**Product brief: crawler for blasting the inside wall of pipes**

**Who needs it**
Pipe-coating contractors must blast a pipe's bore before lining it. In pipes too small to enter, a hose on a pole leaves stripes. They want a wheeled tool with a turning head that goes on the end of their blast hose. It sells through blasting-equipment dealers, so it must suit the pots that customers own, and wear parts must come off a dealer's shelf.

**Goals**
- Clean the whole wall in bores of 300 to 400 mm, adjusted on site with hand tools.
- Travel at up to 2 m/min. The hose always trails back to the operator.
- Turn the head at about 75 rpm, set before the run.
- Leave no oil on the blasted wall.
- Let every surface in the grit stream be replaced with hand tools, without opening whatever turns the head.

**Limits**
- Length up to 500 mm; mass up to 10 kg, for one person to lift.
- Blast hose: 32 mm bore, G1 1/4 male nipple (ISO 228), up to 10 bar.
- Other supply: clean, dry air through a 13 mm hose, 0.5 m³/min at up to 6.9 bar. No electricity in the pipe.
- Rebounding grit and fine dust everywhere.

**Loads**
- Any wheel catching on a weld: 200 N along the pipe.
- Any wheel pushed in toward the pipe's centre: 300 N.
- A sideways knock on a nozzle's tip: 200 N.

**Volume, cost and maker**
- 300 a year.
- Works cost up to €900, for a dealer's list price near €2,500.
- Built by a small machine shop that can spend no more than €1,500 on tooling for any one part.

**Design reasoning**

**Covering the wall**

1. **Two nozzles.** At 2 m/min and 75 rpm, two nozzles pass any point every 2,000 / (75 × 2) = 13 mm of travel; one would leave 27 mm. Each 8 mm throat pushes back with roughly 1 N/mm² × 50 mm² = 50 N. Two opposed nozzles cancel the sideways part. They lean 63° from the axis, and their tips sweep a radius of about 74 mm, which leaves 76 mm to the wall of a 300 mm pipe.

2. **An air motor turns the head.** The jets could do it, but seals and bearings may drag with 2 to 4 N m (an estimate to be tested). Two jets push sideways with 45 N each and would need a 45 mm lever for 4 N m, and the head's radius is 32.5 mm. Speed would also change with grit and pressure. A bought 150 W vane cartridge gives 0.8 × 150 W / 7.9 rad/s = 15 N m at the head, and about twice that at stall. Its vanes run without oil. A needle valve sets the speed.

**A motor beside a pipe full of grit**

3. **Side by side.** Grit needs the axis, so the motor lies 55 mm beside it. A motor built around the blast tube would be a special; the cost aim favours the stock cartridge. The motor's inlet passes through a notch in the rear wheel plate. With that plate behind the hose tail instead, at 317 mm from the front plate, collar and coupling would end at 424 mm and the tool would be 508 mm long.

4. **78.3 to 1.** Two planetary stages of 4.8 to 1 sit in line with the motor. A 20/68-tooth spur pair of module 1.25 crosses to the spindle, so 5,900 rpm becomes 75. At the 30 N m stall the large gear's teeth carry 30 / 0.0425 = 706 N. In the 20-tooth pinion that is 706 / (12 × 1.25 × 0.32) = 147 MPa, moderate for case-hardened 16MnCr5.

5. **Blast thrust.** Taken over the 40 mm bearing seat, 10 bar pushes the spindle forward with 1,260 N. A circlip passes this through the rear bearing's inner ring, the gear's hub and the front 6008 into the gearbox front.

**Where the grit may touch**

6. **Linings that come out.** The passage is 25 mm, 491 mm² against 101 mm² in the throats, so grit moves slowly until the nozzles. Boron carbide is therefore bought only for them, which serves the cost aim. Upstream are a nylon liner, a 42CrMo4 sleeve at 54 HRC and a tool-steel cup at 60 HRC. The carbide stands 7 mm out of its steel jacket into the cup, which keeps glue and thread out of the stream. The head itself is nylon.

7. **Barriers in series.** From the grit to the gears come a sprung leather washer, a greased felt and a 10 bar lip seal. Then follow a drain with three vents that open outward at 0.2 bar, and a guard seal. If the lip seal fails, air leaves by the vents. Two notches in the leather washer let spent grease out, so that a grease gun doesn't overload the lip seal.

**Standing in the middle of the pipe**

8. **Legs beside the centre.** A radial leg has 150 − 25 − 30.5 − 45 = 49.5 mm between fork and gearbox boss in a 300 mm pipe. A 34 mm socket leaves it 15.5 mm of slide, and 400 mm needs 50. So each leg passes 83 mm from the axis and slides past the body, with 106 mm of travel. Its wheel meets the wall tilted by 26° to 36°, which the round 8 mm tread allows.

9. **No wheel drive.** The operator draws the tool back by the hose that is there anyway. This saves motors, seals and cost.

10. **Leg and plate sizes.** With a leg fully out, a caught wheel bends the 11.5 mm ring mark at the socket's mouth: 200 N × 136.5 mm / 149 mm³ = 183 MPa, against 355 for S355. The plate's 30 mm corner is twisted by 200 × 153.5 = 30.7 N m. At 5 mm thick that is 135 MPa in shear, 234 MPa equivalent; at 4 mm it would be 359 MPa, past yield. The inlet notch narrows one corner of the rear plate to 26 mm, where bending and twist reach an estimated 290 MPa with that leg reversed and fully out.

11. **Clamping.** Two M6 bolts press each leg against its socket. At a friction of 0.15, 300 N needs 300 / (2 × 2 × 0.15) = 500 N from each. Ring marks 8.5 mm apart let all legs be set alike.

**Making 300 a year**

- Gearbox halves: aluminium milled from plate, both bearing seats in one set-up. The tooling limit rules out a casting die, and steel halves would weigh nearly three times as much.
- Spindle, sleeve, tube, flange, coupling and motor shells: turned, then milled where flats or ports need it. Most threads that meet a shoulder end in relief grooves.
- Gears: hobbed. Inner teeth are broached or shaped, and blind ones end in a chip groove.
- Plates and steel washers: laser-cut. Sockets and collar are welded on before plating; this costs less than milled brackets.
- Forks: laser-cut and formed in a simple U die, then drilled so that the axle holes line up.
- Felts, gaskets and leather: cut from sheet.
- Bought: vane cartridge, wheels, bearings, seals, carbide inserts, circlips, valves and hose fittings.

**Hoses**

The blast hose screws into the G1 1/4 coupling behind the rear plate. The motor hose joins a swivel, needle valve and filter on the motor's cap. There is no cable.

**Assembly**

1. Weld and plate the brackets; fit wheels and legs.
2. Put front bearing, key, gear, rear bearing and circlip on the spindle.
3. Lay felt and washer in the gearbox front and warm it to 80 °C; set in pinion, then spindle.
4. Press on the pinion's tail bearing last, because the gear's tips reach 43.75 mm from the head axis and the bearing's rim begins at 40. A pin through the open grease-nipple hole backs the pinion, so the balls carry no press force.
5. Close the case; fit nipple, vents, breather, guard seal, wear sleeve and the packed tube flange.
6. Insert the spline shaft, screw in the motor unit, turn its exhaust clear of the tube and tighten the lock nut.
7. Fit exhaust cap, filter, rear bracket, valve, swivel, coupling, liner and gasket.
8. Add the front bracket, lining up the wheel rows by its slots, and then the head.

**Service**

Nozzles unscrew with a wrench. The cup drops out once nozzles, head and gasket are off. The liner comes out through the coupling. For the sleeve, the liner, coupling, needle valve, rear bracket and tube flange come off. The motor stays on: the flange's scallop leaves 25 − 24 = 1 mm round the motor collar, so flange and tube draw back the 87 − 73.5 = 13.5 mm that frees the sleeve's end, and then move aside, away from the motor. The guard seal still closes the gearbox on the spindle.

**Check against the brief**

- Bores of 300 to 400 mm: met in reach. The legs reach 270 to 350 mm, and 440 with the rear legs put in from the other end of their sockets. That change above 350 mm is the price of the mirrored rear plate.
- Travel of 2 m/min: 13 mm between passes; evenness and cleanness to be tested, above all at 400 mm, where the tips stand 200 − 74 = 126 mm off and two jets must clean π × 0.4 × 2 = 2.5 m² a minute.
- 75 rpm: ratio (75.3) and needle valve can set it; about 140 rpm is possible with the valve wide open. How far the speed strays as seal drag changes under blast pressure is to be measured.
- No oil on the wall: to be tested. The vanes run without oil, but greasing the gland pushes spent grease into the blast bore, which must be blown clear before the tool goes into the pipe.
- Replaceable grit surfaces: met for nozzles, cup and liner, and for the sleeve too, since the tube flange comes off past the motor and the drive stays closed.
- Wear parts off the shelf: open. The carbide inserts are bought, but nozzle jackets, cup, sleeve and liner are special; dealers must be asked to stock them.
- Length: met, 84 + 366 = 450 mm against 500.
- Mass: met on an estimate of about 8 kg against 10; to be weighed.
- Hoses and supply: threads met. At 10 bar the two throats pass about 13 m³/min of free air; customers must be asked whether their compressors give that. The tube's wall, thinnest at the spanner flats, then sees 1 × 34 / (2 × 2) = 8.5 MPa against 235, but creep of the nylon head at its ports and thread has still to be worked out. At 0.5 m³/min the 8 mm exhaust bore sees 166 m/s, and the gauze is tighter still, so back pressure is to be tested.
- Dust: seal life to be tested. The gland needs grease before each shift.
- 200 N on a wheel: met for a single catch in leg and plate as above; the fork's base sees 79 MPa in shear, against 235 / √3 = 136. Fatigue at the ring marks and welded corners, from one pipe weld after another, must be worked out before release. The grip of the rear collar's set screws is to be tested.
- 300 N inward: to be tested with plated legs.
- 200 N on a nozzle: 11 N m about the middle of 12 mm of thread in nylon, about 23 MPa; to be tested.
- Cost: not costed; parts and machining hours must be priced against €900 before release. Stock motor and wheels, undriven wheels, welded brackets and limited carbide serve it.
- Tooling: not costed; the fork's forming die and the broaches for inner teeth are the items to price against €1,500 a part.

One hazard stays open: the steel nozzles sit in nylon with no earth lead, so the tool is not for pipes that hold flammable vapour. Grit can also charge them enough to shock whoever touches them. The need for a path to earth is missed, and the model has none. Still to be worked out is how the charge gets from the nozzles past the nylon to the spindle, over its greased bearings, and through the sealed tube joints and the anodised coupling to the blast hose, and whether the hoses that customers own conduct. Before release the nozzles must have this path, and its resistance must be measured.

design.py (build123d, millimetres) builds the pieces and their assembly, and ends with product, the parts list, where each made piece names the folder of its shop programs. Its other words: bodies: what moves as one, the first standing still; joins: how the copies of a body hold; joints: a tree, each at 0 in the pose drawn; holds_by: the pair that keeps a setting, or hand, or load; flexible: thin and springy; stops: copies that meet at the end of a range; couples: gears, screws, belts and cables; order: each copy with the way it comes from, and how far; show: about six seconds of the product at work; planet: wheels on a carrier; carries: the load of its use; yearly: how many are made in a year; spec: the ratings, loads, sizes and flows of such a product; drives: what moves each axis; tools: tool points with their payload. Part 1 of 3:

FILE: design.py
"""Internal pipe blasting tool: an air motor turns a twin-nozzle head, and six wheeled legs hold it on the pipe's centre.

The tool's own frame: z runs rearward along the blast axis from the face of the front plate, x points at the motor.
A name that ends in _Z is a station along that axis. A turned piece has its origin at its front face.
"""

import math
from collections import namedtuple

from build123d import *


Thread = namedtuple("Thread", "male d pitch start end")
Groove = namedtuple("Groove", "floor top start end")  # the diameters of its floor and of the face that it is cut into
Undercut = namedtuple("Undercut", "d shoulder side")  # side: 1 if the journal lies behind its shoulder
Teeth = namedtuple("Teeth", "module count")
Bearing = namedtuple("Bearing", "bore d width")
Seal = namedtuple("Seal", "bore d width")
Circlip = namedtuple("Circlip", "groove slot thick back lug hole gap")
Screw = namedtuple("Screw", "d length head head_h")
PortStep = namedtuple("PortStep", "d floor run_out heading")  # a round pocket that is drawn out to one side
Fitting = namedtuple("Fitting", "d pitch length across_flats hexagon_h bore")  # screwed into a wall on a short thread


def contour(origin, *corners, bore=False):
    """A turned outline from front to rear as (radius, z, signed radius of the arc that ends there, or 0).
    A corner is (diameter, station), and may add a chamfer, or a corner radius as a negative number."""
    spots = [Vector(c[0] / 2, c[1] - origin) for c in corners]
    across = Vector(1 if bore else -1, 0)
    around = [spots[0] + across, *spots, spots[-1] + across]
    points = []
    for corner, before, at, after in zip(corners, around, spots, around[2:]):
        size = corner[2] if len(corner) > 2 else 0
        back, on = (before - at).normalized(), (after - at).normalized()
        leg = size if size >= 0 else -size / math.tan(math.radians(back.get_angle(on)) / 2)
        arc = 0 if size >= 0 else math.copysign(size, back.cross(on).Z)
        points += [(at + back * leg, 0), (at + on * leg, arc)] if size else [(at, 0)]
    return [(round(p.X, 4), round(p.Y, 4), arc) for p, arc in points]


def polar(radius, *angles):
    return [(radius * math.cos(math.radians(a)), radius * math.sin(math.radians(a))) for a in angles]


# Standard threads, bearings and fasteners
G14, G114 = (13.157, 1.337), (41.91, 2.309)  # ISO 228 pipe threads G1/4 and G1 1/4
R12, R12_GAUGE_L, PIPE_TAPER = (20.955, 1.814), 8.2, 1 / 16  # ISO 7-1 taper thread R1/2, at its gauge plane so far from its end, and its parallel port Rp1/2
PITCH = {4: 0.7, 5: 0.8, 6: 1}
CLEARANCE = {4: 4.5, 5: 5.5}
FINE = 1.5  # pitch of the large metric threads, all right-handed, which engage five turns or more
RELIEF = 2.5  # width of their run-out grooves
MAIN_BEARING, NOSE_BEARING, TAIL_BEARING = Bearing(40, 68, 15), Bearing(10, 26, 8), Bearing(17, 30, 7)  # 6008, 6000, 6903
CARRIER_BEARING = Bearing(15, 28, 7)  # 6902
PLANET_CAGE = Bearing(4, 7, 7)  # needle cage K4x7x7
MAIN_CLIP = Circlip(37.5, 1.85, 1.75, 4.4, 6, 2.5, 5.6)  # DIN 471 40 x 1.75
NOSE_CLIP = Circlip(9.6, 1.1, 1, 1.8, 3.3, 1.5, 2.4)  # DIN 471 10 x 1
CARRIER_CLIP = Circlip(14.3, 1.1, 1, 2.2, 3.6, 1.7, 3.3)  # DIN 471 15 x 1
PLATE_SCREW, CASE_SCREW, FLANGE_SCREW = Screw(4, 14, 7, 4), Screw(5, 25, 8.5, 5), Screw(5, 20, 8.5, 5)  # ISO 4762
LEG_BOLT, AXLE_BOLT = Screw(6, 16, 10, 4), Screw(5, 30, 8, 3.5)  # ISO 4017
COLLAR_SCREW = Screw(6, 6, 0, 0)  # ISO 4026 set screw
LOCK_SCREW, DOG_D, DOG_L = Screw(4, 6, 0, 0), 2.5, 2  # DIN 915 set screw
WASHER, SPRING_WASHER = (9, 4.3, 0.8), (7.6, 4.1, 0.9)  # outside, bore, thickness
LOCK_NUT_D, LOCK_NUT_FACE_D, LOCK_NUT_T, LOCK_NUT_SLOT = 45, 38, 7, (2, 5)  # DIN 981 KM6
NIPPLE_D, NIPPLE_L, NIPPLE_HEAD_D, NIPPLE_HEAD_H = 6, 3.5, 8, 2  # DIN 3405 funnel grease nipple, to drive in
GLAND_NIPPLE = Fitting(6, 1, 5.5, 7, 3, 2.5)  # the same for a room under pressure, with an M6 taper thread
VENT_VALVE, VENT_CAP_H, BREATHER = Fitting(8, 1, 5.5, 10, 4, 3.5), 3, Fitting(5, 0.8, 4, 8, 3.5, 2.5)  # M8 x 1 taper thread, and M5
# The bearings have C3 clearance, of which the fits take about half. Their outer rings slide into H7 seats, but for the one that locates the spindle
K6, K7 = 0.01, 0.01  # a ground shaft is so much larger than its bearing's bore, and that one seat so much smaller than its bearing
GASKET_T, GASKET_GAP = 2.5, 2  # as cut, and squeezed by a fifth
UNDERCUT_R, UNDERCUT_DEPTH = 0.6, 0.3  # the grinding wheel runs out into it

# Plates, sockets and legs
PLATE_T = 5
PLATE_REACH, PLATE_FLAT_L = 72, 30  # from the axis to the corner flat that a socket is welded to, and the flat's length
# Both faces of every socket lie a whole number of marks from the leg's point nearest the axis. For one bore, a front socket's mouth stands six marks
# nearer the fork than a rear socket's; in small bores, where it is past the last mark, its other face is read, which stands two marks nearer
MARK_PITCH, MARK_COUNT, MARK_W, MARK_DEPTH = 8.5, 9, 0.6, 0.25
SOCKET_D, SOCKET_L, SOCKET_FROM = 22, 4 * MARK_PITCH, MARK_PITCH
LEG_OFFSET = PLATE_REACH + SOCKET_D / 2
FRONT_PLATE_TURN, REAR_PLATE_TURN = 33, 40  # the slots let the two rows of wheels be lined up
REAR_PLATE_Z = 229
PLATE_BORE = 47.5
PLATE_SCREW_R, PLATE_SCREW_ANGLES = 38, range(0, 360, 60)
SLOT_W, SLOT_ARC, SLOT_TURN = 5.5, 15, 30
INLET_NOTCH_D, HORN_R = 25, 1  # lets the motor's inlet through the rear plate
# These short legs suit bores of 270 to 350, and up to 440 with the rear ones put in from the other end of their sockets.
LEG_D, LEG_L, LEG_PLAY = 12, 140, 0.2
LEG_SPIGOT_D = 6  # locates the fork for welding
LEG_BOLT_AT = (10, 24)  # along the socket
LEG_TRAVEL = LEG_L - SOCKET_L
LEG_TWIST = (-72, 57, 14, 82, 104, 175)
FORK_T, FORK_W, FORK_GAP, FORK_BEND_R, AXLE_H, AXLE_HOLE = 2.5, 20, 18, 2, 30.5, 5.2
WHEEL_D, WHEEL_W, WHEEL_HUB_D, WHEEL_BOSS_D, WHEEL_WEB = 50, 16, 32, 22, 13
WHEEL_WINDOWS, WHEEL_WINDOW_R, WHEEL_WINDOW = 14, 13.5, (2.6, 3.2)
WHEEL_SLEEVE_D, WHEEL_RACE_D, WHEEL_RACE_W = 7, 9, 5

SOCKET_OUT = contour(0, (SOCKET_D, 0, 0.5), (SOCKET_D, SOCKET_L, 0.5))
SOCKET_IN = contour(0, (LEG_D + LEG_PLAY, 0, 0.6), (LEG_D + LEG_PLAY, SOCKET_L, 0.6), bore=True)
LEG_OUT = contour(0, (LEG_D, 0, 0.6), (LEG_D, LEG_L), (LEG_SPIGOT_D - 0.1, LEG_L), (LEG_SPIGOT_D - 0.1, LEG_L + FORK_T - 0.5, 0.3))
LEG_MARKS = [Groove(LEG_D - 2 * MARK_DEPTH, LEG_D, z - MARK_W / 2, z + MARK_W / 2) for z in (SOCKET_L + k * MARK_PITCH for k in range(MARK_COUNT))]

# Gears: 4.8 x 4.8 x 3.4 = 78.3 to 1, so that 5900 rpm of the rotor is 75 rpm of the head
GEAR, PINION = Teeth(1.25, 68), Teeth(1.25, 20)
SUN, PLANET, RING = Teeth(0.6, 15), Teeth(0.6, 21), Teeth(0.6, 57)
BIG_SPLINE, SMALL_SPLINE = Teeth(0.6, 18), SUN
PRESSURE_ANGLE, BACKLASH, INNER_ADDENDUM = 20, 0.04, 0.9  # backlash on each wheel
MOTOR_X = GEAR.module * (GEAR.count + PINION.count) / 2
ORBIT_R, PLANET_ANGLES = SUN.module * (SUN.count + PLANET.count) / 2, range(0, 360, 120)
SPUR_RATIO, STAGE_RATIO = GEAR.count / PINION.count, 1 + RING.count / SUN.count


def tip_d(teeth):
    return teeth.module * (teeth.count + 2)


def pilot_d(teeth):
    """The bore that inner teeth are broached from."""
    return round(teeth.module * (teeth.count - 2 * INNER_ADDENDUM), 1)


# Gearbox
CASE_R, LOBE_R, CASE_EDGE_R, EDGE_BREAK, LEAD_IN = 60, 32, 2, 0.4, 0.5
SPIGOT_Z, CASE_Z, SEAM_Z, CASE_END_Z = 1, 12, 34, 53
RIB_W, RIB_H, RIB_END_X, RIB_BLEND_R = 1.5, 0.6, MOTOR_X + LOBE_R - CASE_EDGE_R - 1, 10.5  # across the front of the lobe
NIPPLE_SEAT_D = NIPPLE_HEAD_D + 0.5  # grease goes in on the pinion's axis, and through its open bearing to the teeth
FRONT_BOSS_D, SPIGOT_D = 90, PLATE_BORE - 0.4
REAR_BOSS_D, MOTOR_BOSS_D, BOSS_BLEND_R, BOSS_END_Z = 78, 42, 9, 76
GEAR_ROOM_D, PINION_ROOM_D, ROOM_Z, ROOM_END_Z = 92, 32, 27.5, 42.5
FRONT_FELT_Z, FRONT_FELT_D, FELT_WASHER_Z, FELT_WASHER_BORE = 8, 56, 12, 52
FRONT_BEARING_Z, GEAR_Z, GEAR_W, HUB_D, HUB_L = 13, 28, 12, 48, 1
REAR_BEARING_Z = GEAR_Z + GEAR_W + 2 * HUB_L
MAIN_CLIP_Z = REAR_BEARING_Z + MAIN_BEARING.width
FLOAT = 0.3  # room behind the spindle's rear bearing, and the pinion's end play between the floors of its two seats
MAIN_SEAT_END_Z, TAIL_SEAT_END_Z = MAIN_CLIP_Z + FLOAT, ROOM_END_Z + TAIL_BEARING.width + FLOAT
CLIP_ROOM_D, CLIP_ROOM_END_Z, GUARD_WALL_BORE = 56, 63.5, 37
# From the grit to the gears: sprung dust washer, felt and lip seal in the greased gland of the tube flange, then a vented drain and a guard seal in the gearbox
TRACK_D = 35  # the guard seal runs on the spindle's tail, the others on the wear sleeve
LIP_SEAL, LIP_SEAL_Z, GUARD_SEAL, GUARD_SEAL_Z = Seal(TRACK_D, 52, 7), 73.5, Seal(TRACK_D, 42, 4), 65  # DIN 3760
DRAIN_D, DRAIN_Z, DRAIN_END_Z = 44, GUARD_SEAL_Z + GUARD_SEAL.width, LIP_SEAL_Z - 0.2  # the face behind it carries the lip seal against the pressure
VENT_Z, VENT_ANGLES, VENT_DEPTH = 70.5, (180, 240, 300), (REAR_BOSS_D - DRAIN_D) / 2 + 0.3  # their check valves blow when lip seal or sleeve is worn through, and let no grit in
FLANGE_SEAT_D = 56
NOSE_BEARING_Z, NOSE_ROOM_D, NOSE_ROOM_Z = ROOM_Z - NOSE_BEARING.width, 20, 16.5
TAIL_LIP_D, MOTOR_THREAD_D, MOTOR_HOLE_Z, MOTOR_THREAD_Z = 25, 30, 56, 61.5
BLEED_Z = (MOTOR_HOLE_Z + MOTOR_THREAD_Z) / 2  # a sintered breather lets out the air that leaks from the motor, so that the gears keep their grease
CASE_SCREW_R, CASE_SCREW_ANGLES, COUNTERBORE_D, COUNTERBORE = 53, range(30, 360, 60), 9.5, 5.5
DOWEL_D, DOWEL_L, DOWEL_X = 5, 16, (-CASE_SCREW_R, MOTOR_X + 24)
DOWEL_DEPTH, DOWEL_PRESS_D, DOWEL_SLIP_D = DOWEL_L / 2 + 1, DOWEL_D - 0.02, DOWEL_D + 0.02
FLANGE_SCREW_R, FLANGE_SCREW_ANGLES = 33, range(30, 360, 60)
TAP_DEPTH, TAP_ROOM = {PLATE_SCREW: 10, CASE_SCREW: 13, FLANGE_SCREW: 11.5}, 2
FITTING_TAP_ROOM = 1.5  # in pitches, past a fitting's end

# Spindle, wear sleeve, gear and pinion
BLAST_BORE, SPINDLE_BORE = 25, 29
NECK_D, SHOULDER_Z, SHOULDER_D = 40, -4, 44
NECK_AF, NECK_FLAT_END_Z, NECK_FLAT_ANGLES = 36, -6.5, (60, 240)
SPINDLE_Z, SPINDLE_END_Z, HEAD_THREAD_D = -29, 72.5, 36  # the head is screwed up to the neck, which sets the squeeze of its gasket
SHOULDER_BORE = SHOULDER_D + 0.6
SPANNER_W, SPANNER_L, SPANNER_DEPTH, SPANNER_R = 4.5, 4, 3, 2  # a hook spanner in this notch holds the spindle while the head is screwed on
KEY_W, KEY_L, KEY_IN_SHAFT, KEY_IN_HUB = 6, 14, 3.5, 2.8  # DIN 6885 A
KEY_Z = (GEAR_Z + REAR_BEARING_Z) / 2
HEAD_Z, HEAD_END_Z, HEAD_SEAT_Z = -70, -17, SPINDLE_Z - GASKET_GAP
DRIVE_Z, DRIVE_AF, DRIVE_PLAY, DRIVE_FLAT_L, DRIVE_FLAT_R = 70, 30, 0.2, 3.5, 0.5  # a slot across the spindle's end turns the sleeve by two flats
# The spindle's tail runs on through the guard seal, so that the gap round the sleeve opens, past these flats, into the drain and not into the gearbox
SEAT_END_Z, DRIVE_D, TAIL_MOUTH_D = CLIP_ROOM_END_Z - 1, TRACK_D - 1, DRIVE_AF + 0.8
SLEEVE_RING, SLEEVE_RING_Z = (SPINDLE_BORE, 2), 2  # an O-ring in the spindle seals on the sleeve
SPINDLE_OUT = contour(SPINDLE_Z, (HEAD_THREAD_D, SPINDLE_Z, 1.2), (HEAD_THREAD_D, HEAD_END_Z), (NECK_D, HEAD_END_Z, 0.2), (NECK_D, SHOULDER_Z, -0.5), (SHOULDER_D, SHOULDER_Z, 0.4),
                      (SHOULDER_D, FRONT_BEARING_Z, 0.3), (MAIN_BEARING.bore + K6, FRONT_BEARING_Z), (MAIN_BEARING.bore + K6, SEAT_END_Z, 0.5),
                      (TRACK_D, SEAT_END_Z), (TRACK_D, DRAIN_Z), (DRIVE_D, DRIVE_Z), (DRIVE_D, SPINDLE_END_Z, 0.3))
SPINDLE_IN = contour(SPINDLE_Z, (SPINDLE_BORE, SPINDLE_Z, 0.2), (SPINDLE_BORE, DRIVE_Z - 2.5), (TAIL_MOUTH_D, DRIVE_Z - 1), (TAIL_MOUTH_D, SPINDLE_END_Z, 0.2), bore=True)
SPINDLE_THREAD = Thread(True, HEAD_THREAD_D, FINE, 0, HEAD_END_Z - SPINDLE_Z - RELIEF)
SPINDLE_RELIEF = Groove(HEAD_THREAD_D - 2.2, HEAD_THREAD_D, SPINDLE_THREAD.end, SPINDLE_THREAD.end + RELIEF)
SPINDLE_UNDERCUTS = [Undercut(MAIN_BEARING.bore + K6, FRONT_BEARING_Z - SPINDLE_Z, 1), Undercut(TRACK_D, SEAT_END_Z - SPINDLE_Z, 1)]
SPINDLE_CLIP_GROOVE = Groove(MAIN_CLIP.groove, MAIN_BEARING.bore + K6, MAIN_CLIP_Z - SPINDLE_Z, MAIN_CLIP_Z - SPINDLE_Z + MAIN_CLIP.slot)
SPINDLE_RING_GROOVE = Groove(SPINDLE_BORE + 1.6 * SLEEVE_RING[1], SPINDLE_BORE, SLEEVE_RING_Z - SPINDLE_Z, SLEEVE_RING_Z - SPINDLE_Z + 1.4 * SLEEVE_RING[1])

# The hardened sleeve lines the whole spindle and is the track of the gland's seals; it is drawn out rearward once the tube flange is off
SLEEVE_Z, SLEEVE_END_Z, SLEEVE_D, SLEEVE_FILLET_R = HEAD_SEAT_Z + 0.5, 87, SPINDLE_BORE - 0.05, 0.5
BELL_D, BELL_Z, BELL_END_Z = 30, 73, 82  # its mouth takes the liner's nose, and narrows without a step where the wall is thickest
SLEEVE_OUT = contour(SLEEVE_Z, (SLEEVE_D - 1, SLEEVE_Z), (SLEEVE_D, SLEEVE_Z + 1.5), (SLEEVE_D, DRIVE_Z, -SLEEVE_FILLET_R), (TRACK_D, DRIVE_Z, 0.5),
                     (TRACK_D, SLEEVE_END_Z - 1.5), (TRACK_D - 1, SLEEVE_END_Z))
SLEEVE_IN = contour(SLEEVE_Z, (BLAST_BORE, SLEEVE_Z), (BLAST_BORE, BELL_Z), (BELL_D, BELL_END_Z), (BELL_D, SLEEVE_END_Z, 0.2), bore=True)

GEAR_BORE = MAIN_BEARING.bore + 0.04
GEAR_OUT = contour(0, (HUB_D, 0, 0.3), (HUB_D, HUB_L), (tip_d(GEAR), HUB_L, 0.5), (tip_d(GEAR), HUB_L + GEAR_W, 0.5), (HUB_D, HUB_L + GEAR_W), (HUB_D, GEAR_W + 2 * HUB_L, 0.3))
GEAR_IN = contour(0, (GEAR_BORE, 0, 0.6), (GEAR_BORE, GEAR_W + 2 * HUB_L, 0.6), bore=True)

PINION_Z, PINION_TEETH_Z, PINION_TEETH_END_Z, PINION_END_Z = 17, 28.5, 41.5, 52
NOSE_SHOULDER_D, TAIL_SHOULDER_D = 13.5, 20
SOCKET_DEPTH, CHIP_ROOM, CHIP_ROOM_R = 10, 5, 0.6  # length of the inner splines, and of the groove behind them that tool and chips run out into
PINION_OUT = contour(PINION_Z, (NOSE_BEARING.bore + K6, PINION_Z, 0.4), (NOSE_BEARING.bore + K6, ROOM_Z), (NOSE_SHOULDER_D, ROOM_Z), (NOSE_SHOULDER_D, PINION_TEETH_Z, -0.6),
                     (tip_d(PINION), PINION_TEETH_Z, 0.4), (tip_d(PINION), PINION_TEETH_END_Z, 0.4), (TAIL_SHOULDER_D, PINION_TEETH_END_Z, -0.6), (TAIL_SHOULDER_D, ROOM_END_Z),
                     (TAIL_BEARING.bore + K6, ROOM_END_Z), (TAIL_BEARING.bore + K6, PINION_END_Z, 0.5))
PINION_UNDERCUTS = [Undercut(NOSE_BEARING.bore + K6, ROOM_Z - PINION_Z, -1), Undercut(TAIL_BEARING.bore + K6, ROOM_END_Z - PINION_Z, 1)]
PINION_CHIP_GROOVE = Groove(tip_d(BIG_SPLINE) + 1, pilot_d(BIG_SPLINE), PINION_END_Z - PINION_Z - SOCKET_DEPTH - CHIP_ROOM, PINION_END_Z - PINION_Z - SOCKET_DEPTH)
PINION_CLIP_GROOVE = Groove(NOSE_CLIP.groove, NOSE_BEARING.bore + K6, NOSE_BEARING_Z - PINION_Z - NOSE_CLIP.slot, NOSE_BEARING_Z - PINION_Z)

# Abrasive tube, liner and hose coupling
TUBE_D, TUBE_BORE, TUBE_Z, TUBE_END_Z = 42, 34, 96, 305
TUBE_AF, TUBE_FLAT_Z, TUBE_FLAT_L = 38, 266, 16
FLANGE_Z, FLANGE_D, FLANGE_T, FLANGE_END_Z = LIP_SEAL_Z, 75, 10, 110
GLAND_D, GLAND_END_Z, FLANGE_HUB_D, SCALLOP_D = 54, 93, 50, 50  # the scallop clears the motor's lock nut and collar
GLAND_WASHER_Z, GLAND_WASHER_T, REAR_FELT_D = LIP_SEAL_Z + LIP_SEAL.width, 1, 46
REAR_FELT_Z, REAR_FELT_END_Z = GLAND_WASHER_Z + GLAND_WASHER_T, SLEEVE_END_Z - 1.5
# Grease goes in between the gland washer's teeth, fills the lip seal, and drives the dust back through the felt and out along the liner's nose
GLAND_NIPPLE_ANGLE, GLAND_WAY_DEPTH, GLAND_TEETH, GLAND_TOOTH_W, GLAND_ROOT_D = 225, 12, 8, 2, 43
# The dust washer hugs the liner's nose. A wave spring between two plates presses it on the sleeve's end with 70 N, and with 25 N after 1 of wear and end play
DUST_ROOM_D, DUST_PLAY, DUST_WASHER_T, SPRING_PLATE_T = 40, 0.4, 3, 1
PURGE_NOTCH_W = 3  # two notches in the washer's bore, inside its running face, let spent grease out and keep the gland at the bore's pressure
DUST_SPRING, DUST_SPRING_H, DUST_SPRING_FREE, DUST_SPRING_WAVES = (39.6, 33.2, 0.5), 1.9, 3.55, 3  # outside, bore, strip; its height as fitted and free
EAR_SLOT_W, EAR_SLOT_L = 5, REAR_FELT_D - 0.4  # two ears keep washer and plates from turning
DUST_SPRING_Z = SLEEVE_END_Z + DUST_WASHER_T + SPRING_PLATE_T
DUST_SEAT_Z = DUST_SPRING_Z + DUST_SPRING_H + SPRING_PLATE_T
LINER_Z, LINER_NOSE_D, LINER_STEP_Z, LINER_D = SLEEVE_END_Z - 3, 29, TUBE_Z + 3.5, 33.5  # the liner has 3 to swell into
LINER_RING, LINER_RING_Z = (30, 2), LINER_STEP_Z + 3  # shuts the gland off from the gap round the liner, which would draw dusty air through it at every start
TUBE_RING, TUBE_NOSE_L = (39, 2), 3.5  # an O-ring in the relief of the flange's thread seals on the tube's nose
FLANGE_OUT = contour(FLANGE_Z, (FLANGE_SEAT_D - 0.05, FLANGE_Z, 0.5), (FLANGE_SEAT_D - 0.05, BOSS_END_Z), (FLANGE_D, BOSS_END_Z, 0.3), (FLANGE_D, BOSS_END_Z + FLANGE_T, 0.5), (GLAND_D, BOSS_END_Z + FLANGE_T),
                     (GLAND_D, GLAND_END_Z), (FLANGE_HUB_D, TUBE_Z), (FLANGE_HUB_D, FLANGE_END_Z, 1))
FLANGE_IN = contour(FLANGE_Z, (LIP_SEAL.d, FLANGE_Z, 0.5), (LIP_SEAL.d, REAR_FELT_Z), (REAR_FELT_D, REAR_FELT_Z), (REAR_FELT_D, REAR_FELT_END_Z), (DUST_ROOM_D, REAR_FELT_END_Z, 0.3), (DUST_ROOM_D, DUST_SEAT_Z),
                    (LINER_NOSE_D + 0.4, DUST_SEAT_Z), (LINER_NOSE_D + 0.4, TUBE_Z, 0.3), (TUBE_D, TUBE_Z), (TUBE_D, FLANGE_END_Z, 0.3), bore=True)
FLANGE_RELIEF = Groove(TUBE_D + 0.4, TUBE_D, TUBE_Z - FLANGE_Z, TUBE_Z - FLANGE_Z + 1.5 * TUBE_RING[1])
FLANGE_THREAD = Thread(False, TUBE_D, FINE, FLANGE_END_Z - FLANGE_Z, FLANGE_RELIEF.end)
TUBE_L, PIPE_THREAD_L, PIPE_RELIEF = TUBE_END_Z - TUBE_Z, 23, 3.5
TUBE_OUT = contour(0, (TUBE_RING[0], 0, 0.5), (TUBE_RING[0], TUBE_NOSE_L), (TUBE_D, TUBE_NOSE_L + FINE), (TUBE_D, TUBE_L - PIPE_THREAD_L - PIPE_RELIEF),
                   (G114[0], TUBE_L - PIPE_THREAD_L - PIPE_RELIEF), (G114[0], TUBE_L, 1.6))
TUBE_IN = contour(0, (TUBE_BORE, 0, 0.3), (TUBE_BORE, TUBE_L, 0.5), bore=True)
TUBE_THREADS = [Thread(True, TUBE_D, FINE, TUBE_NOSE_L, FLANGE_END_Z - TUBE_Z + 2), Thread(True, *G114, TUBE_L, TUBE_L - PIPE_THREAD_L)]
# The coupling is screwed up to the tube's end and sealed there. The liner goes in through it and is the funnel from the hose's bore;
# the hose nipple presses the gasket on liner and coupling together, so that the grit touches no aluminium
COUPLING_D, COUPLING_Z, COUPLING_END_Z, COUPLING_AF, COUPLING_FLAT_L, HOSE_BORE = 48, 284, 366, 41, 16, 32  # G1 1/4 for the nipple of a 32 mm blast hose
LINER_COLLAR_D, LINER_COLLAR_Z, LINER_END_Z, FUNNEL_Z = 38, 334, 346, 316
LINER_OUT = contour(LINER_Z, (LINER_NOSE_D, LINER_Z, 0.8), (LINER_NOSE_D, LINER_STEP_Z), (LINER_D, LINER_STEP_Z, 1), (LINER_D, LINER_COLLAR_Z), (LINER_COLLAR_D, LINER_COLLAR_Z, 0.3), (LINER_COLLAR_D, LINER_END_Z, 0.3))
LINER_IN = contour(LINER_Z, (BLAST_BORE, LINER_Z), (BLAST_BORE, FUNNEL_Z), (HOSE_BORE, LINER_END_Z), bore=True)
LINER_RING_GROOVE = Groove(TUBE_BORE - 1.6 * LINER_RING[1], LINER_D, LINER_RING_Z - LINER_Z, LINER_RING_Z - LINER_Z + 1.4 * LINER_RING[1])
COUPLING_FLAT_AT = (TUBE_END_Z + LINER_COLLAR_Z) / 2 - COUPLING_Z
COUPLING_OUT = contour(COUPLING_Z, (COUPLING_D, COUPLING_Z, 1), (COUPLING_D, COUPLING_END_Z, 1.5))
COUPLING_IN = contour(COUPLING_Z, (G114[0], COUPLING_Z, 0.3), (G114[0], TUBE_END_Z), (TUBE_BORE, TUBE_END_Z, 0.2), (TUBE_BORE, LINER_COLLAR_Z, 0.4), (LINER_COLLAR_D + 0.4, LINER_COLLAR_Z),
                      (LINER_COLLAR_D + 0.4, LINER_END_Z), (G114[0], LINER_END_Z), (G114[0], COUPLING_END_Z, 0.3), bore=True)
GASKET_GROOVE_D, COUPLING_GASKET_T = 43, 4  # the gasket is pushed into the groove behind the thread, and keeps the liner in
COUPLING_RELIEFS = [Groove(d, G114[0], z - COUPLING_Z, z - COUPLING_Z + PIPE_RELIEF) for d, z in ((G114[0] + 0.4, TUBE_END_Z - PIPE_RELIEF), (GASKET_GROOVE_D, LINER_END_Z))]
COUPLING_THREADS = [Thread(False, *G114, 0, COUPLING_RELIEFS[0].start), Thread(False, *G114, COUPLING_END_Z - COUPLING_Z, COUPLING_RELIEFS[1].end)]
COLLAR_D, COLLAR_Z, COLLAR_L = 55, REAR_PLATE_Z - 3, 28
COLLAR_SCREW_AT, COLLAR_SCREW_ANGLES = 20, (120, 240)
COLLAR_OUT = contour(0, (COLLAR_D, 0, 0.5), (COLLAR_D, COLLAR_L, 0.5))
COLLAR_IN = contour(0, (TUBE_D + 0.4, 0, 0.6), (TUBE_D + 0.4, COLLAR_L, 0.6), bore=True)

# Head and nozzles; sizes along a nozzle count from its point nearest the axis
HEAD_D, HEAD_NOSE_R, HEAD_BACK_R, HEAD_TURN = 65, 18, 14, -12
HEAD_BACK_Z, HEAD_BACK_D = -27, 42  # the cone behind the rounding
NOZZLE_Z, NOZZLE_OFFSET, NOZZLE_LEAN = -40, 7, 63
STEP_AT, STEP_SIDE, STEP_R = 27, 14, 2  # the step that each nozzle stands on, its wall, and the blend between them
PORT_CORE_D, PORT_CORE_AT, PORT_THREAD_AT = 19, 5.5, 8.5  # the tap's lead ends short of the nozzle
# A hardened cup lines the head, so that the stream touches no nylon. The gasket holds it down, the nozzles key it, and it drops out when they are unscrewed
CUP_D, CUP_CONE_Z, CUP_NOSE_D, CUP_Z, CUP_PLAY = 31, -47, 21, -66, 0.3
POCKET_D, POCKET_Z, POCKET_END_Z = 12, -48, -60.5  # its funnel ends in a pocket that runs one diameter past the ports and fills with grit, which takes the impact
HEAD_OUT = contour(HEAD_Z, (HEAD_D, HEAD_Z, -HEAD_NOSE_R), (HEAD_D, HEAD_BACK_Z, -HEAD_BACK_R), (HEAD_BACK_D, HEAD_END_Z))
HEAD_IN = contour(HEAD_Z, (CUP_NOSE_D + CUP_PLAY, CUP_Z), (CUP_D + CUP_PLAY, CUP_CONE_Z), (CUP_D + CUP_PLAY, HEAD_SEAT_Z), (HEAD_THREAD_D, HEAD_SEAT_Z), (HEAD_THREAD_D, HEAD_END_Z, 0.3), bore=True)
CUP_OUT = contour(CUP_Z, (CUP_NOSE_D, CUP_Z, 0.8), (CUP_D, CUP_CONE_Z), (CUP_D, HEAD_SEAT_Z))
CUP_IN = contour(CUP_Z, (POCKET_D, POCKET_Z), (BLAST_BORE + 0.5, HEAD_SEAT_Z), bore=True)
HEAD_RELIEF = Groove(HEAD_THREAD_D + 0.4, HEAD_THREAD_D, HEAD_SEAT_Z - HEAD_Z, HEAD_SEAT_Z - HEAD_Z + RELIEF)
HEAD_THREAD = Thread(False, HEAD_THREAD_D, FINE, HEAD_END_Z - HEAD_Z, HEAD_RELIEF.end)
NOZZLE_AT = STEP_AT - 12  # the taped taper thread is tight two turns past its gauge plane
NOZZLE_D, NOZZLE_THREAD_AT, NOZZLE_TIP_AT = R12[0], 37, 77  # outside the head the thread runs on parallel, as on a long-screw nipple
NOZZLE_MOUTH_D, NOZZLE_AF, NOZZLE_FLAT_L, NOZZLE_TWIST = 13, 18, 7, (70, -40)
INSERT_D, INSERT_L, ENTRY_D, THROAT_D, THROAT_AT, EXIT_D = 15, 60, 12, 8, (22, 30), 10  # a venturi with an 8 mm throat
INSERT_AT = NOZZLE_AT - 7  # the carbide stands out of its jacket and into the cup's wall, so that jacket, glue and thread lie out of the stream
INSERT_DEPTH = INSERT_AT + INSERT_L - NOZZLE_AT
# The steps of the cup's ports run out where they would leave a knife edge. A nozzle that is screwed in too far lands on its jacket, not on the carbide
JACKET_ROOM, CARBIDE_ROOM, CUP_WAY = PortStep(21.5, NOZZLE_AT - 0.5, 0, 0), PortStep(INSERT_D + 1, INSERT_AT - 0.8, 10, -90), PortStep(ENTRY_D - 1, 2, 2.4, 25)
CUP_CORNER_R = 0.5  # against cracks in the quench
NOZZLE_L = NOZZLE_TIP_AT - NOZZLE_AT
TAPER_D = [R12[0] + PIPE_TAPER * (at - NOZZLE_AT - R12_GAUGE_L) for at in (NOZZLE_AT, STEP_AT)]
NOZZLE_OUT = contour(0, (TAPER_D[0], 0, 1.2), (NOZZLE_D, R12_GAUGE_L), (NOZZLE_D, NOZZLE_L, 0.6))
NOZZLE_IN = contour(0, (INSERT_D, 0, 0.3), (INSERT_D, INSERT_DEPTH), (NOZZLE_MOUTH_D, INSERT_DEPTH), (NOZZLE_MOUTH_D, NOZZLE_L, 0.3), bore=True)
NOZZLE_THREAD = Thread(True, *R12, 0, NOZZLE_THREAD_AT - NOZZLE_AT)

# Reducer, in the motor collar
CARRIER_Z, CARRIER_BEARING_Z, CARRIER_SHOULDER_D, CARRIER_D, CARRIER_T = 91.5, 95, 17, 31, 5
CARRIER_SHOULDER_Z = CARRIER_BEARING_Z + 2 * CARRIER_BEARING.width
CARRIER_DISC_Z = (CARRIER_SHOULDER_Z + 1, CARRIER_SHOULDER_Z + 15)  # output stage, input stage
PLANET_W, PLANET_FLOAT, PIN_D, PIN_L, PIN_SUNK = 7.5, 0.2, PLANET_CAGE.bore, 12, 0.7
PIN_OVERSIZE, NEEDLE_PLAY = 0.008, 0.012  # of an m6 pin, and of the needles between pin and planet; either strays by 0.004
PLANET_BORE, PIN_HOLE = PLANET_CAGE.d + PIN_OVERSIZE + NEEDLE_PLAY, PIN_D - 0.02
RING_D, RING_END_Z, THRUST_WASHER_T, THRUST_WASHER_BORE = 40, 137, 1, 14
CARRIER_SEAT_END_Z, BEARING_WASHER_T = CARRIER_SHOULDER_Z + 0.1, 0.5  # a washer under the ring gear keeps the carrier's bearings in their seat
RING_Z = CARRIER_SEAT_END_Z + BEARING_WASHER_T
RING_L = RING_END_Z - RING_Z
SUN_PILOT_D, SUN_Z, SUN_TEETH_Z, SUN_END_Z = 5, 111, 115.3, CARRIER_DISC_Z[1] + CARRIER_T
SPLINE_FLOAT, SPLINE_L, SPLINE_NECK_D = 1, 15, 7.2  # the float at each end allows for the turn that clocks the motor
SPLINE_SHAFT_Z, SPLINE_SHAFT_END_Z = PINION_END_Z - SOCKET_DEPTH - CHIP_ROOM + SPLINE_FLOAT, CARRIER_Z + SOCKET_DEPTH + CHIP_ROOM - SPLINE_FLOAT
GUIDE_Z, GUIDE_L, GUIDE_SEAT_D, GUIDE_BORE, GUIDE_BEVEL = 85, 6, 24, 11, 4
CARRIER_OUT = contour(CARRIER_Z, (CARRIER_BEARING.bore + K6, CARRIER_Z, 0.5), (CARRIER_BEARING.bore + K6, CARRIER_SHOULDER_Z), (CARRIER_SHOULDER_D, CARRIER_SHOULDER_Z), (CARRIER_SHOULDER_D, CARRIER_DISC_Z[0]),
                      (CARRIER_D, CARRIER_DISC_Z[0], 0.3), (CARRIER_D, CARRIER_DISC_Z[0] + CARRIER_T, 0.3))
CARRIER_UNDERCUT = Undercut(CARRIER_BEARING.bore + K6, CARRIER_SHOULDER_Z - CARRIER_Z, -1)
CARRIER_CLIP_GROOVE = Groove(CARRIER_CLIP.groove, CARRIER_BEARING.bore + K6, CARRIER_BEARING_Z - CARRIER_Z - CARRIER_CLIP.slot, CARRIER_BEARING_Z - CARRIER_Z)
CARRIER_CHIP_GROOVE = Groove(tip_d(SMALL_SPLINE) + 0.8, pilot_d(SMALL_SPLINE), SOCKET_DEPTH, SOCKET_DEPTH + CHIP_ROOM)
DISC_OUT = contour(0, (CARRIER_D, 0, 0.3), (CARRIER_D, CARRIER_T, 0.3))
PLANET_OUT = contour(0, (tip_d(PLANET), 0, 0.3), (tip_d(PLANET), PLANET_W, 0.3))
PLANET_IN = contour(0, (PLANET_BORE, 0), (PLANET_BORE, PLANET_W), bore=True)
RING_OUT = contour(0, (RING_D - 0.04, 0, 0.5), (RING_D - 0.04, RING_L, 0.3))
RING_IN = contour(0, (pilot_d(RING), 0, 0.3), (pilot_d(RING), RING_L, 0.3), bore=True)
SUN_OUT = contour(SUN_Z, (SUN_PILOT_D - 0.05, SUN_Z, 0.4), (SUN_PILOT_D - 0.05, SUN_TEETH_Z), (tip_d(SUN), SUN_TEETH_Z, 0.3), (tip_d(SUN), SUN_END_Z, 0.3))
SPLINE_SHAFT_L = SPLINE_SHAFT_END_Z - SPLINE_SHAFT_Z
SPLINE_SHAFT_OUT = contour(0, (tip_d(BIG_SPLINE), 0, 0.6), (tip_d(BIG_SPLINE), SPLINE_L), (SPLINE_NECK_D, SPLINE_L + 5), (SPLINE_NECK_D, SPLINE_SHAFT_L - SPLINE_L - 4),
                           (tip_d(SMALL_SPLINE), SPLINE_SHAFT_L - SPLINE_L), (tip_d(SMALL_SPLINE), SPLINE_SHAFT_L, 0.6))
GUIDE_OUT = contour(0, (GUIDE_SEAT_D - 0.1, 0, 0.5), (GUIDE_SEAT_D - 0.1, GUIDE_L, 0.3))
GUIDE_IN = contour(0, (GUIDE_BORE, 0, GUIDE_BEVEL), (GUIDE_BORE, GUIDE_L), bore=True)

# Motor collar, housing and caps
# The motor is screwed in until its exhaust points clear of the tube, and held there by the lock nut
MOTOR_NOSE_BORE, MOTOR_COLLAR_Z, MOTOR_RUN_OUT_Z = 20, 64, BOSS_END_Z + LOCK_NUT_T + 1
MOTOR_NECK_D, MOTOR_NECK_AF, MOTOR_NECK_Z, MOTOR_NECK_END_Z = 38, 34, MOTOR_RUN_OUT_Z + RELIEF, 95.5  # a hexagon for the spanner
MOTOR_COLLAR_D, MOTOR_CONE_END_Z, BAND_D, BAND_Z, BAND_TOP_Z, MOTOR_COLLAR_END_Z = 48, 102, 52, 134, 146, 150
# The ring gear takes 8.4 N m at stall. The housing, tightened with 40 N m, clamps it endways, and the lock screw's dog stands in a hole through its wall
LOCK_SCREW_Z, LOCK_SCREW_ANGLE, DOG_HOLE_D = 126, 66, DOG_D + 0.1
CLAMP_GAP = 0.3  # the housing meets the ring gear's washer, and the cap the cartridge, before their shoulders seat
GREASE_ANGLE = LOCK_SCREW_ANGLE + 180  # a nipple opposite it feeds through a like hole, between the stages
HOUSING_Z, HOUSING_THREAD_D, HOUSING_SHOULDER_Z = RING_END_Z + THRUST_WASHER_T, 42, MOTOR_COLLAR_END_Z + CLAMP_GAP
HOUSING_D, FLARE_Z, FLARE_R, RIM_D, RIM_Z, HOUSING_END_Z, CAP_END_Z = 46, 200, 60, 52, 215, 218, 226
HOUSING_AF, HOUSING_FLAT_Z, HOUSING_FLAT_L = 41, 156, 9
CORE_D, CORE_Z, END_PLATE_T, CYLINDER_L, HOUSING_LIP_BORE = 32, 142, 10, 36, 20  # the vane motor cartridge
CYLINDER_BORE, ECCENTRIC, VANE_T, VANE_H, VANE_ANGLES = 25, 1.5, 2, (4.4, 7), range(45, 360, 90)  # VANE_H: at its ends and middle
ROTOR_FRONT, ROTOR_REAR = Bearing(12, 24, 6), Bearing(5, 16, 5)  # 6901, 625
CHANNEL_D, CHANNEL_R, CHANNEL_ANGLE, INLET_R, INDEX_PIN_D, INDEX_PIN_L, INDEX_PIN_R = 4, 13.2, -130, 10.5, 2.5, 3, 13.7
CAP_Z, CAP_THREAD_D, CAP_THREAD_Z, PLENUM_D, PLENUM_DEPTH, INLET_DEPTH = CORE_Z + 2 * END_PLATE_T + CYLINDER_L, 36, 206, 25, 6, 12
CAP_RING, CAP_HOLE_D, CAP_HOLE_R, CAP_HOLE_DEPTH = (28, 2), 4, 18, 5  # O-ring, and the holes for a pin spanner
EXHAUST_Z, EXHAUST_ANGLE, EXHAUST_SEAT_R, EXHAUST_NECK_D, EXHAUST_NECK_L = CORE_Z + END_PLATE_T + CYLINDER_L / 2, 81, 21.5, 16, 4
EXHAUST_SEAT_D, INDEX_HOLE_D = EXHAUST_NECK_D + 2, INDEX_PIN_D + 0.2
EXHAUST_AF, EXHAUST_H, EXHAUST_MOUTH_AT, EXHAUST_MOUTH_TURN = 24, 24, 18, -20
EXHAUST_THREAD, EXHAUST_BORE, EXHAUST_CROSS_D, SILENCER_D, SILENCER_T, SILENCER_DEPTH = Thread(True, 12, 1, -5, -1.5), 8, 8.5, 10, 2.5, 7
FILTER_AF, FILTER_L, FITTING_BORE, FITTING_THREAD_L, TAIL_AF, TAIL_HEX_L, TAIL_D, TAIL_L = 19, 30, 8, 8, 17, 9, 13, 24
VALVE_AF, VALVE_L, VALVE_AT, VALVE_BORE, VALVE_ANGLE = 17, 28, 10, 4, 270  # a needle valve sets the head's speed
BONNET_D, BONNET_R, NEEDLE_D, KNOB_D, KNOB_H = 11, 16, 5, 12, 6
NEEDLE_PITCH, NEEDLE_LIFT, NEEDLE_TRAVEL = 0.5, 2, 4.5  # it is set four turns from shut
MOTOR_COLLAR_OUT = contour(MOTOR_COLLAR_Z, (MOTOR_THREAD_D, MOTOR_COLLAR_Z, 1.2), (MOTOR_THREAD_D, MOTOR_NECK_Z, -0.5), (MOTOR_NECK_D, MOTOR_NECK_Z, 0.3), (MOTOR_NECK_D, MOTOR_NECK_END_Z),
                           (MOTOR_COLLAR_D, MOTOR_CONE_END_Z), (MOTOR_COLLAR_D, BAND_Z), (BAND_D, BAND_TOP_Z), (BAND_D, MOTOR_COLLAR_END_Z, 0.5))
MOTOR_COLLAR_IN = contour(MOTOR_COLLAR_Z, (MOTOR_NOSE_BORE, MOTOR_COLLAR_Z, 0.5), (MOTOR_NOSE_BORE, GUIDE_Z), (GUIDE_SEAT_D, GUIDE_Z), (GUIDE_SEAT_D, CARRIER_BEARING_Z), (CARRIER_BEARING.d, CARRIER_BEARING_Z),
                          (CARRIER_BEARING.d, CARRIER_SEAT_END_Z, 0.5), (RING_D, CARRIER_SEAT_END_Z), (RING_D, HOUSING_Z - 0.5),
                          (HOUSING_THREAD_D, HOUSING_Z - 0.5), (HOUSING_THREAD_D, MOTOR_COLLAR_END_Z, 0.3), bore=True)
MOTOR_COLLAR_RELIEF = Groove(HOUSING_THREAD_D + 0.4, HOUSING_THREAD_D, HOUSING_Z - 0.5 - MOTOR_COLLAR_Z, HOUSING_Z - 0.5 + RELIEF - MOTOR_COLLAR_Z)
MOTOR_COLLAR_THREADS = [Thread(True, MOTOR_THREAD_D, FINE, 0, MOTOR_RUN_OUT_Z - MOTOR_COLLAR_Z), Thread(False, HOUSING_THREAD_D, FINE, MOTOR_COLLAR_END_Z - MOTOR_COLLAR_Z, MOTOR_COLLAR_RELIEF.end)]
HOUSING_OUT = contour(HOUSING_Z, (HOUSING_THREAD_D, HOUSING_Z, 1.2), (HOUSING_THREAD_D, HOUSING_SHOULDER_Z), (HOUSING_D, HOUSING_SHOULDER_Z, 0.3), (HOUSING_D, FLARE_Z, -FLARE_R), (RIM_D, RIM_Z), (RIM_D, HOUSING_END_Z, 0.3))
HOUSING_IN = contour(HOUSING_Z, (HOUSING_LIP_BORE, HOUSING_Z, 0.3), (HOUSING_LIP_BORE, CORE_Z), (CORE_D, CORE_Z), (CORE_D, CAP_THREAD_Z - 1, 0.8), (CAP_THREAD_D, CAP_THREAD_Z - 1), (CAP_THREAD_D, HOUSING_END_Z, 0.3), bore=True)
HOUSING_RELIEFS = [Groove(HOUSING_THREAD_D - 2.2, HOUSING_THREAD_D, HOUSING_SHOULDER_Z - RELIEF - HOUSING_Z, HOUSING_SHOULDER_Z - HOUSING_Z),
                   Groove(CAP_THREAD_D + 0.4, CAP_THREAD_D, CAP_THREAD_Z - 1 - HOUSING_Z, CAP_THREAD_Z - 1 + RELIEF - HOUSING_Z)]
HOUSING_THREADS = [Thread(True, HOUSING_THREAD_D, FINE, 0, HOUSING_RELIEFS[0].start), Thread(False, CAP_THREAD_D, FINE, HOUSING_END_Z - HOUSING_Z, HOUSING_RELIEFS[1].end)]
CAP_RIM_Z = HOUSING_END_Z + CLAMP_GAP
CAP_OUT = contour(CAP_Z, (CORE_D - 0.1, CAP_Z, 0.5), (CORE_D - 0.1, CAP_THREAD_Z), (CAP_THREAD_D, CAP_THREAD_Z, 1.2), (CAP_THREAD_D, CAP_RIM_Z), (RIM_D, CAP_RIM_Z, 0.3), (RIM_D, CAP_END_Z, 1))
CAP_RING_GROOVE = Groove(CORE_D - 1.6 * CAP_RING[1], CORE_D - 0.1, 2, 2 + 1.4 * CAP_RING[1])
CAP_RELIEF = Groove(CAP_THREAD_D - 2.2, CAP_THREAD_D, CAP_RIM_Z - RELIEF - CAP_Z, CAP_RIM_Z - CAP_Z)
CAP_THREAD = Thread(True, CAP_THREAD_D, FINE, CAP_THREAD_Z - CAP_Z, CAP_RELIEF.start)
INLET_CORE_D = 11.8  # tap drill of the G1/4 air inlet

EXHAUST_TOP, EXHAUST_CORNERS = EXHAUST_NECK_L + EXHAUST_H, EXHAUST_AF / math.cos(math.radians(30)) + 0.2
EXHAUST_OUT = contour(0, (EXHAUST_THREAD.d, EXHAUST_THREAD.start, 0.7), (EXHAUST_THREAD.d, 0), (EXHAUST_NECK_D, 0), (EXHAUST_NECK_D, EXHAUST_NECK_L), (EXHAUST_AF - 1, EXHAUST_NECK_L),
                      (EXHAUST_CORNERS, EXHAUST_NECK_L + 1.4), (EXHAUST_CORNERS, EXHAUST_TOP - 1.4), (EXHAUST_AF - 1, EXHAUST_TOP))
EXHAUST_RELIEF = Groove(EXHAUST_THREAD.d - 1.4, EXHAUST_THREAD.d, EXHAUST_THREAD.end, 0)
EXHAUST_BORE_END = EXHAUST_MOUTH_AT + EXHAUST_BORE / 2
DRILL_POINT = 140

# Flat rings: outside, bore, thickness
FELT_WASHER = (MAIN_BEARING.d - 0.3, FELT_WASHER_BORE, FRONT_BEARING_Z - FELT_WASHER_Z)
FELT_SQUEEZE = 1  # a felt is cut so much thicker than its room, and smaller than its shaft
FRONT_FELT = (FRONT_FELT_D, SHOULDER_D - FELT_SQUEEZE, FELT_WASHER_Z - FRONT_FELT_Z + FELT_SQUEEZE)
REAR_FELT = (REAR_FELT_D, TRACK_D - FELT_SQUEEZE, REAR_FELT_END_Z - REAR_FELT_Z + FELT_SQUEEZE)
BEARING_WASHER = (RING_D - 0.4, CARRIER_BEARING.d - 3, BEARING_WASHER_T)
THRUST_WASHER = (RING_D - 0.3, THRUST_WASHER_BORE, THRUST_WASHER_T)
STAGE_WASHER = (CARRIER_D, tip_d(SUN) + 0.4, THRUST_WASHER_T)
HEAD_GASKET = (HEAD_THREAD_D - 1.8, SPINDLE_BORE + 0.2, GASKET_T)
COUPLING_GASKET = (GASKET_GROOVE_D, HOSE_BORE, COUPLING_GASKET_T)

UPRIGHT = (Align.CENTER, Align.CENTER, Align.MIN)
HANGING = (Align.CENTER, Align.CENTER, Align.MAX)


# Sketches that several pieces share


def half_section(outside, inside=None):
    """The face that is revolved about z: between an outer contour and a bore's, or the axis."""
    inside = inside or [(0, outside[0][1], 0), (0, outside[-1][1], 0)]
    with BuildSketch(Plane.XZ) as section:
        with BuildLine():
            for side in (outside, inside):
                for a, b in zip(side, side[1:]):
                    RadiusArc(a[:2], b[:2], b[2]) if b[2] else Line(a[:2], b[:2])
            for end in (0, -1):
                Line(outside[end][:2], inside[end][:2])
        make_face()
    return section.sketch


def groove_section(*grooves):
    with BuildSketch(Plane.XZ) as section:
        for groove in grooves:
            with Locations(((groove.floor + groove.top) / 4, (groove.start + groove.end) / 2)):
                Rectangle(abs(groove.top - groove.floor) / 2, groove.end - groove.start)
    return section.sketch


def undercut_section(undercuts):
    with BuildSketch(Plane.XZ) as section:
        with Locations([(cut.d / 2 - UNDERCUT_DEPTH + 2 * UNDERCUT_R, cut.shoulder + cut.side * UNDERCUT_R) for cut in undercuts]):
            SlotOverall(4 * UNDERCUT_R, 2 * UNDERCUT_R)
    return section.sketch


def drilled_section(d, mouth, end):
    """A blind hole along z with the drill's point."""
    point = math.copysign(d / 2 / math.tan(math.radians(DRILL_POINT / 2)), end - mouth)
    with BuildSketch(Plane.XZ) as section:
        Polygon((0, mouth), (d / 2, mouth), (d / 2, end), (0, end + point), align=None)
    return section.sketch


def flank(teeth, inner=False):
    """(radius, half angle of the tooth) at the root, and at foot, middle and tip of the involute. An inner gear is cut by such a tooth."""
    pitch_r, alpha = teeth.module * teeth.count / 2, math.radians(PRESSURE_ANGLE)
    base_r = pitch_r * math.cos(alpha)
    root_r = pilot_d(teeth) / 2 - 0.1 if inner else pitch_r - 1.25 * teeth.module
    tip_r = pitch_r + (1.2 if inner else 1.1) * teeth.module  # an outer tooth is cut off by its blank
    thickness = math.pi * teeth.module / 2 + (BACKLASH if inner else -BACKLASH)

    def half(r):
        roll = math.acos(min(base_r / r, 1))
        return math.degrees(thickness / 2 / pitch_r + math.tan(alpha) - alpha - math.tan(roll) + roll)

    foot_r = max(root_r, base_r)
    return [(r, half(r)) for r in sorted({root_r, foot_r, 0.6 * foot_r + 0.4 * tip_r, tip_r})]


def toothed(teeth, z, inner=False):
    """The outline of a gear at height z, with a tooth on +x."""
    side, step = flank(teeth, inner), 360 / teeth.count
    rising, falling = ([polar(r, sense * half)[0] for r, half in side] for sense in (-1, 1))
    with BuildLine(mode=Mode.PRIVATE) as tooth:
        for points in (rising, falling):
            ThreePointArc(*points[-3:])
            if len(points) > 3:
                Line(*points[:2])
        Line(rising[-1], falling[-1])
        Line(falling[0], polar(side[0][0], step - side[0][1])[0])
    rim = Wire([edge.rotate(Axis.Z, k * step) for k in range(teeth.count) for edge in tooth.edges()])
    with BuildSketch(Plane.XY.offset(z)) as outline:
        add(Face(rim))
    return outline.sketch


def tooth_gaps(teeth, z):
    """What the hob takes away."""
    with BuildSketch(Plane.XY.offset(z)) as gaps:
        Circle(tip_d(teeth) / 2 + 1)
        add(toothed(teeth, 0), mode=Mode.SUBTRACT)
    return gaps.sketch


def plate_corners(side):
    """A triangle with its corners cut off for the sockets; side is 1 for the front plate and -1 for its mirror image."""
    ends = [side * (SOCKET_FROM + SOCKET_L / 2) + k * PLATE_FLAT_L / 2 for k in (-1, 1)]
    return [tuple(Vector(PLATE_REACH, y).rotate(Axis.Z, turn))[:2] for turn in (0, 120, 240) for y in ends]


def case_outline(z):
    """The gearbox's pear: two circles and their tangents."""
    tangent = math.degrees(math.acos((CASE_R - LOBE_R) / MOTOR_X))
    big = polar(CASE_R, tangent, 180, -tangent)
    small = [(MOTOR_X + x, y) for x, y in polar(LOBE_R, -tangent, 0, tangent)]
    with BuildSketch(Plane.XY.offset(z)) as outline:
        with BuildLine():
            ThreePointArc(*big)
            Line(big[-1], small[0])
            ThreePointArc(*small)
            Line(small[-1], big[0])
        make_face()
    return outline.sketch


def boss_outline(z, offset=0):
    """The bosses for tube and motor, blended into each other."""
    with BuildSketch(Plane.XY.offset(z)) as outline:
        Circle(REAR_BOSS_D / 2 + offset)
        with Locations((MOTOR_X, 0)):
            Circle(MOTOR_BOSS_D / 2 + offset)
        if offset < BOSS_BLEND_R:
            fillet([corner for corner in outline.vertices() if abs(corner.Y) > 1], BOSS_BLEND_R - offset)
    return outline.sketch


def rib_outline(z, offset=0):
    """The rib across the lobe, blended into the front boss."""
    with BuildSketch(Plane.XY.offset(z)) as outline:
        Circle(FRONT_BOSS_D / 2 + offset)
        with Locations((RIB_END_X / 2, 0)):
            SlotOverall(RIB_END_X + 2 * offset, RIB_W + 2 * offset)
        if offset < RIB_BLEND_R:
            fillet([corner for corner in outline.vertices() if 0 < corner.X < RIB_END_X - RIB_W and abs(corner.Y) > 0.1], RIB_BLEND_R - offset)
    return outline.sketch


def port_frame(k, origin=HEAD_Z):
    """Nozzle k in the head or its cup: z along the nozzle, from its point nearest the axis."""
    return Rot(0, 0, 180 * k) * Pos(0, -NOZZLE_OFFSET, NOZZLE_Z - origin) * Rot(0, NOZZLE_LEAN - 180, 0)


def step_outline(step):
    """In the port's frame, whose x points rearward and whose y toward the axis."""
    with BuildSketch() as outline:
        with Locations(polar(step.run_out / 2, step.heading)):
            SlotOverall(step.d + step.run_out, step.d, rotation=step.heading) if step.run_out else Circle(step.d / 2)
    return outline.sketch


def tapped_for(fitting):
    """How deep its hole is tapped."""
    return fitting.length + FITTING_TAP_ROOM * fitting.pitch


def radial(angle, radius, z):
    """A frame on a round piece whose z points outward, and whose x points along the piece's -z."""
    return Rot(0, 0, angle) * Pos(radius, 0, z) * Rot(0, 90, 0)


# Brackets and legs


def make_front_plate():
    with BuildPart() as plate:
        with BuildSketch():
            Polygon(*plate_corners(1), align=None)
            Circle(PLATE_BORE / 2, mode=Mode.SUBTRACT)
            for angle in PLATE_SCREW_ANGLES:
                arc = Edge.make_three_point_arc(*polar(PLATE_SCREW_R, *(angle + SLOT_TURN + k * SLOT_ARC / 2 for k in (-1, 0, 1))))
                SlotArc(arc, SLOT_W, mode=Mode.SUBTRACT)
        extrude(amount=PLATE_T)
    return plate.part


def make_rear_plate():
    with BuildPart() as plate:
        with BuildSketch() as outline:
            Polygon(*plate_corners(-1), align=None)
            Circle(COLLAR_D / 2 + 0.15, mode=Mode.SUBTRACT)
            with Locations(polar(MOTOR_X, -REAR_PLATE_TURN)):
                Circle(INLET_NOTCH_D / 2, mode=Mode.SUBTRACT)
            fillet([corner for corner in outline.vertices() if Vector(corner).length < PLATE_REACH and corner.X > COLLAR_D / 2 + 1], HORN_R)
        extrude(amount=PLATE_T)
    return plate.part


def make_socket():
    with BuildPart() as socket:
        revolve(half_section(SOCKET_OUT, SOCKET_IN), Axis.Z)
        with Locations([radial(-90, SOCKET_D / 2, z) for z in LEG_BOLT_AT]):
            Hole(LEG_BOLT.d / 2, SOCKET_D / 2)
    return socket.part


def make_tube_collar():
    with BuildPart() as collar:
        revolve(half_section(COLLAR_OUT, COLLAR_IN), Axis.Z)
        with Locations([radial(angle, COLLAR_D / 2, COLLAR_SCREW_AT) for angle in COLLAR_SCREW_ANGLES]):
            Hole(COLLAR_SCREW.d / 2, COLLAR_D / 2)
    return collar.part


def make_leg():
    with BuildPart() as leg:
        revolve(half_section(LEG_OUT), Axis.Z)
        revolve(groove_section(*LEG_MARKS), Axis.Z, mode=Mode.SUBTRACT)
    return leg.part


def make_fork():
    with BuildPart() as fork:
        with BuildSketch(Plane.XZ) as bent:
            Rectangle(FORK_GAP + 2 * FORK_T, AXLE_H + FORK_W, align=(Align.CENTER, Align.MIN))
            with Locations((0, FORK_T)):
                Rectangle(FORK_GAP, AXLE_H + FORK_W, align=(Align.CENTER, Align.MIN), mode=Mode.SUBTRACT)
            fillet(bent.vertices().group_by(Axis.Y)[1], FORK_BEND_R)
            fillet(bent.vertices().group_by(Axis.Y)[0], FORK_BEND_R + FORK_T)
        extrude(amount=FORK_W / 2, both=True)
        with BuildSketch(Plane.YZ):
            Rectangle(FORK_W, AXLE_H, align=(Align.CENTER, Align.MIN))
            with Locations((0, AXLE_H)):
                Circle(FORK_W / 2)
                Circle(AXLE_HOLE / 2, mode=Mode.SUBTRACT)
        extrude(amount=FORK_GAP, both=True, mode=Mode.INTERSECT)
        with Locations((0, 0, FORK_T)):
            Hole(LEG_SPIGOT_D / 2, FORK_T)
    return fork.part
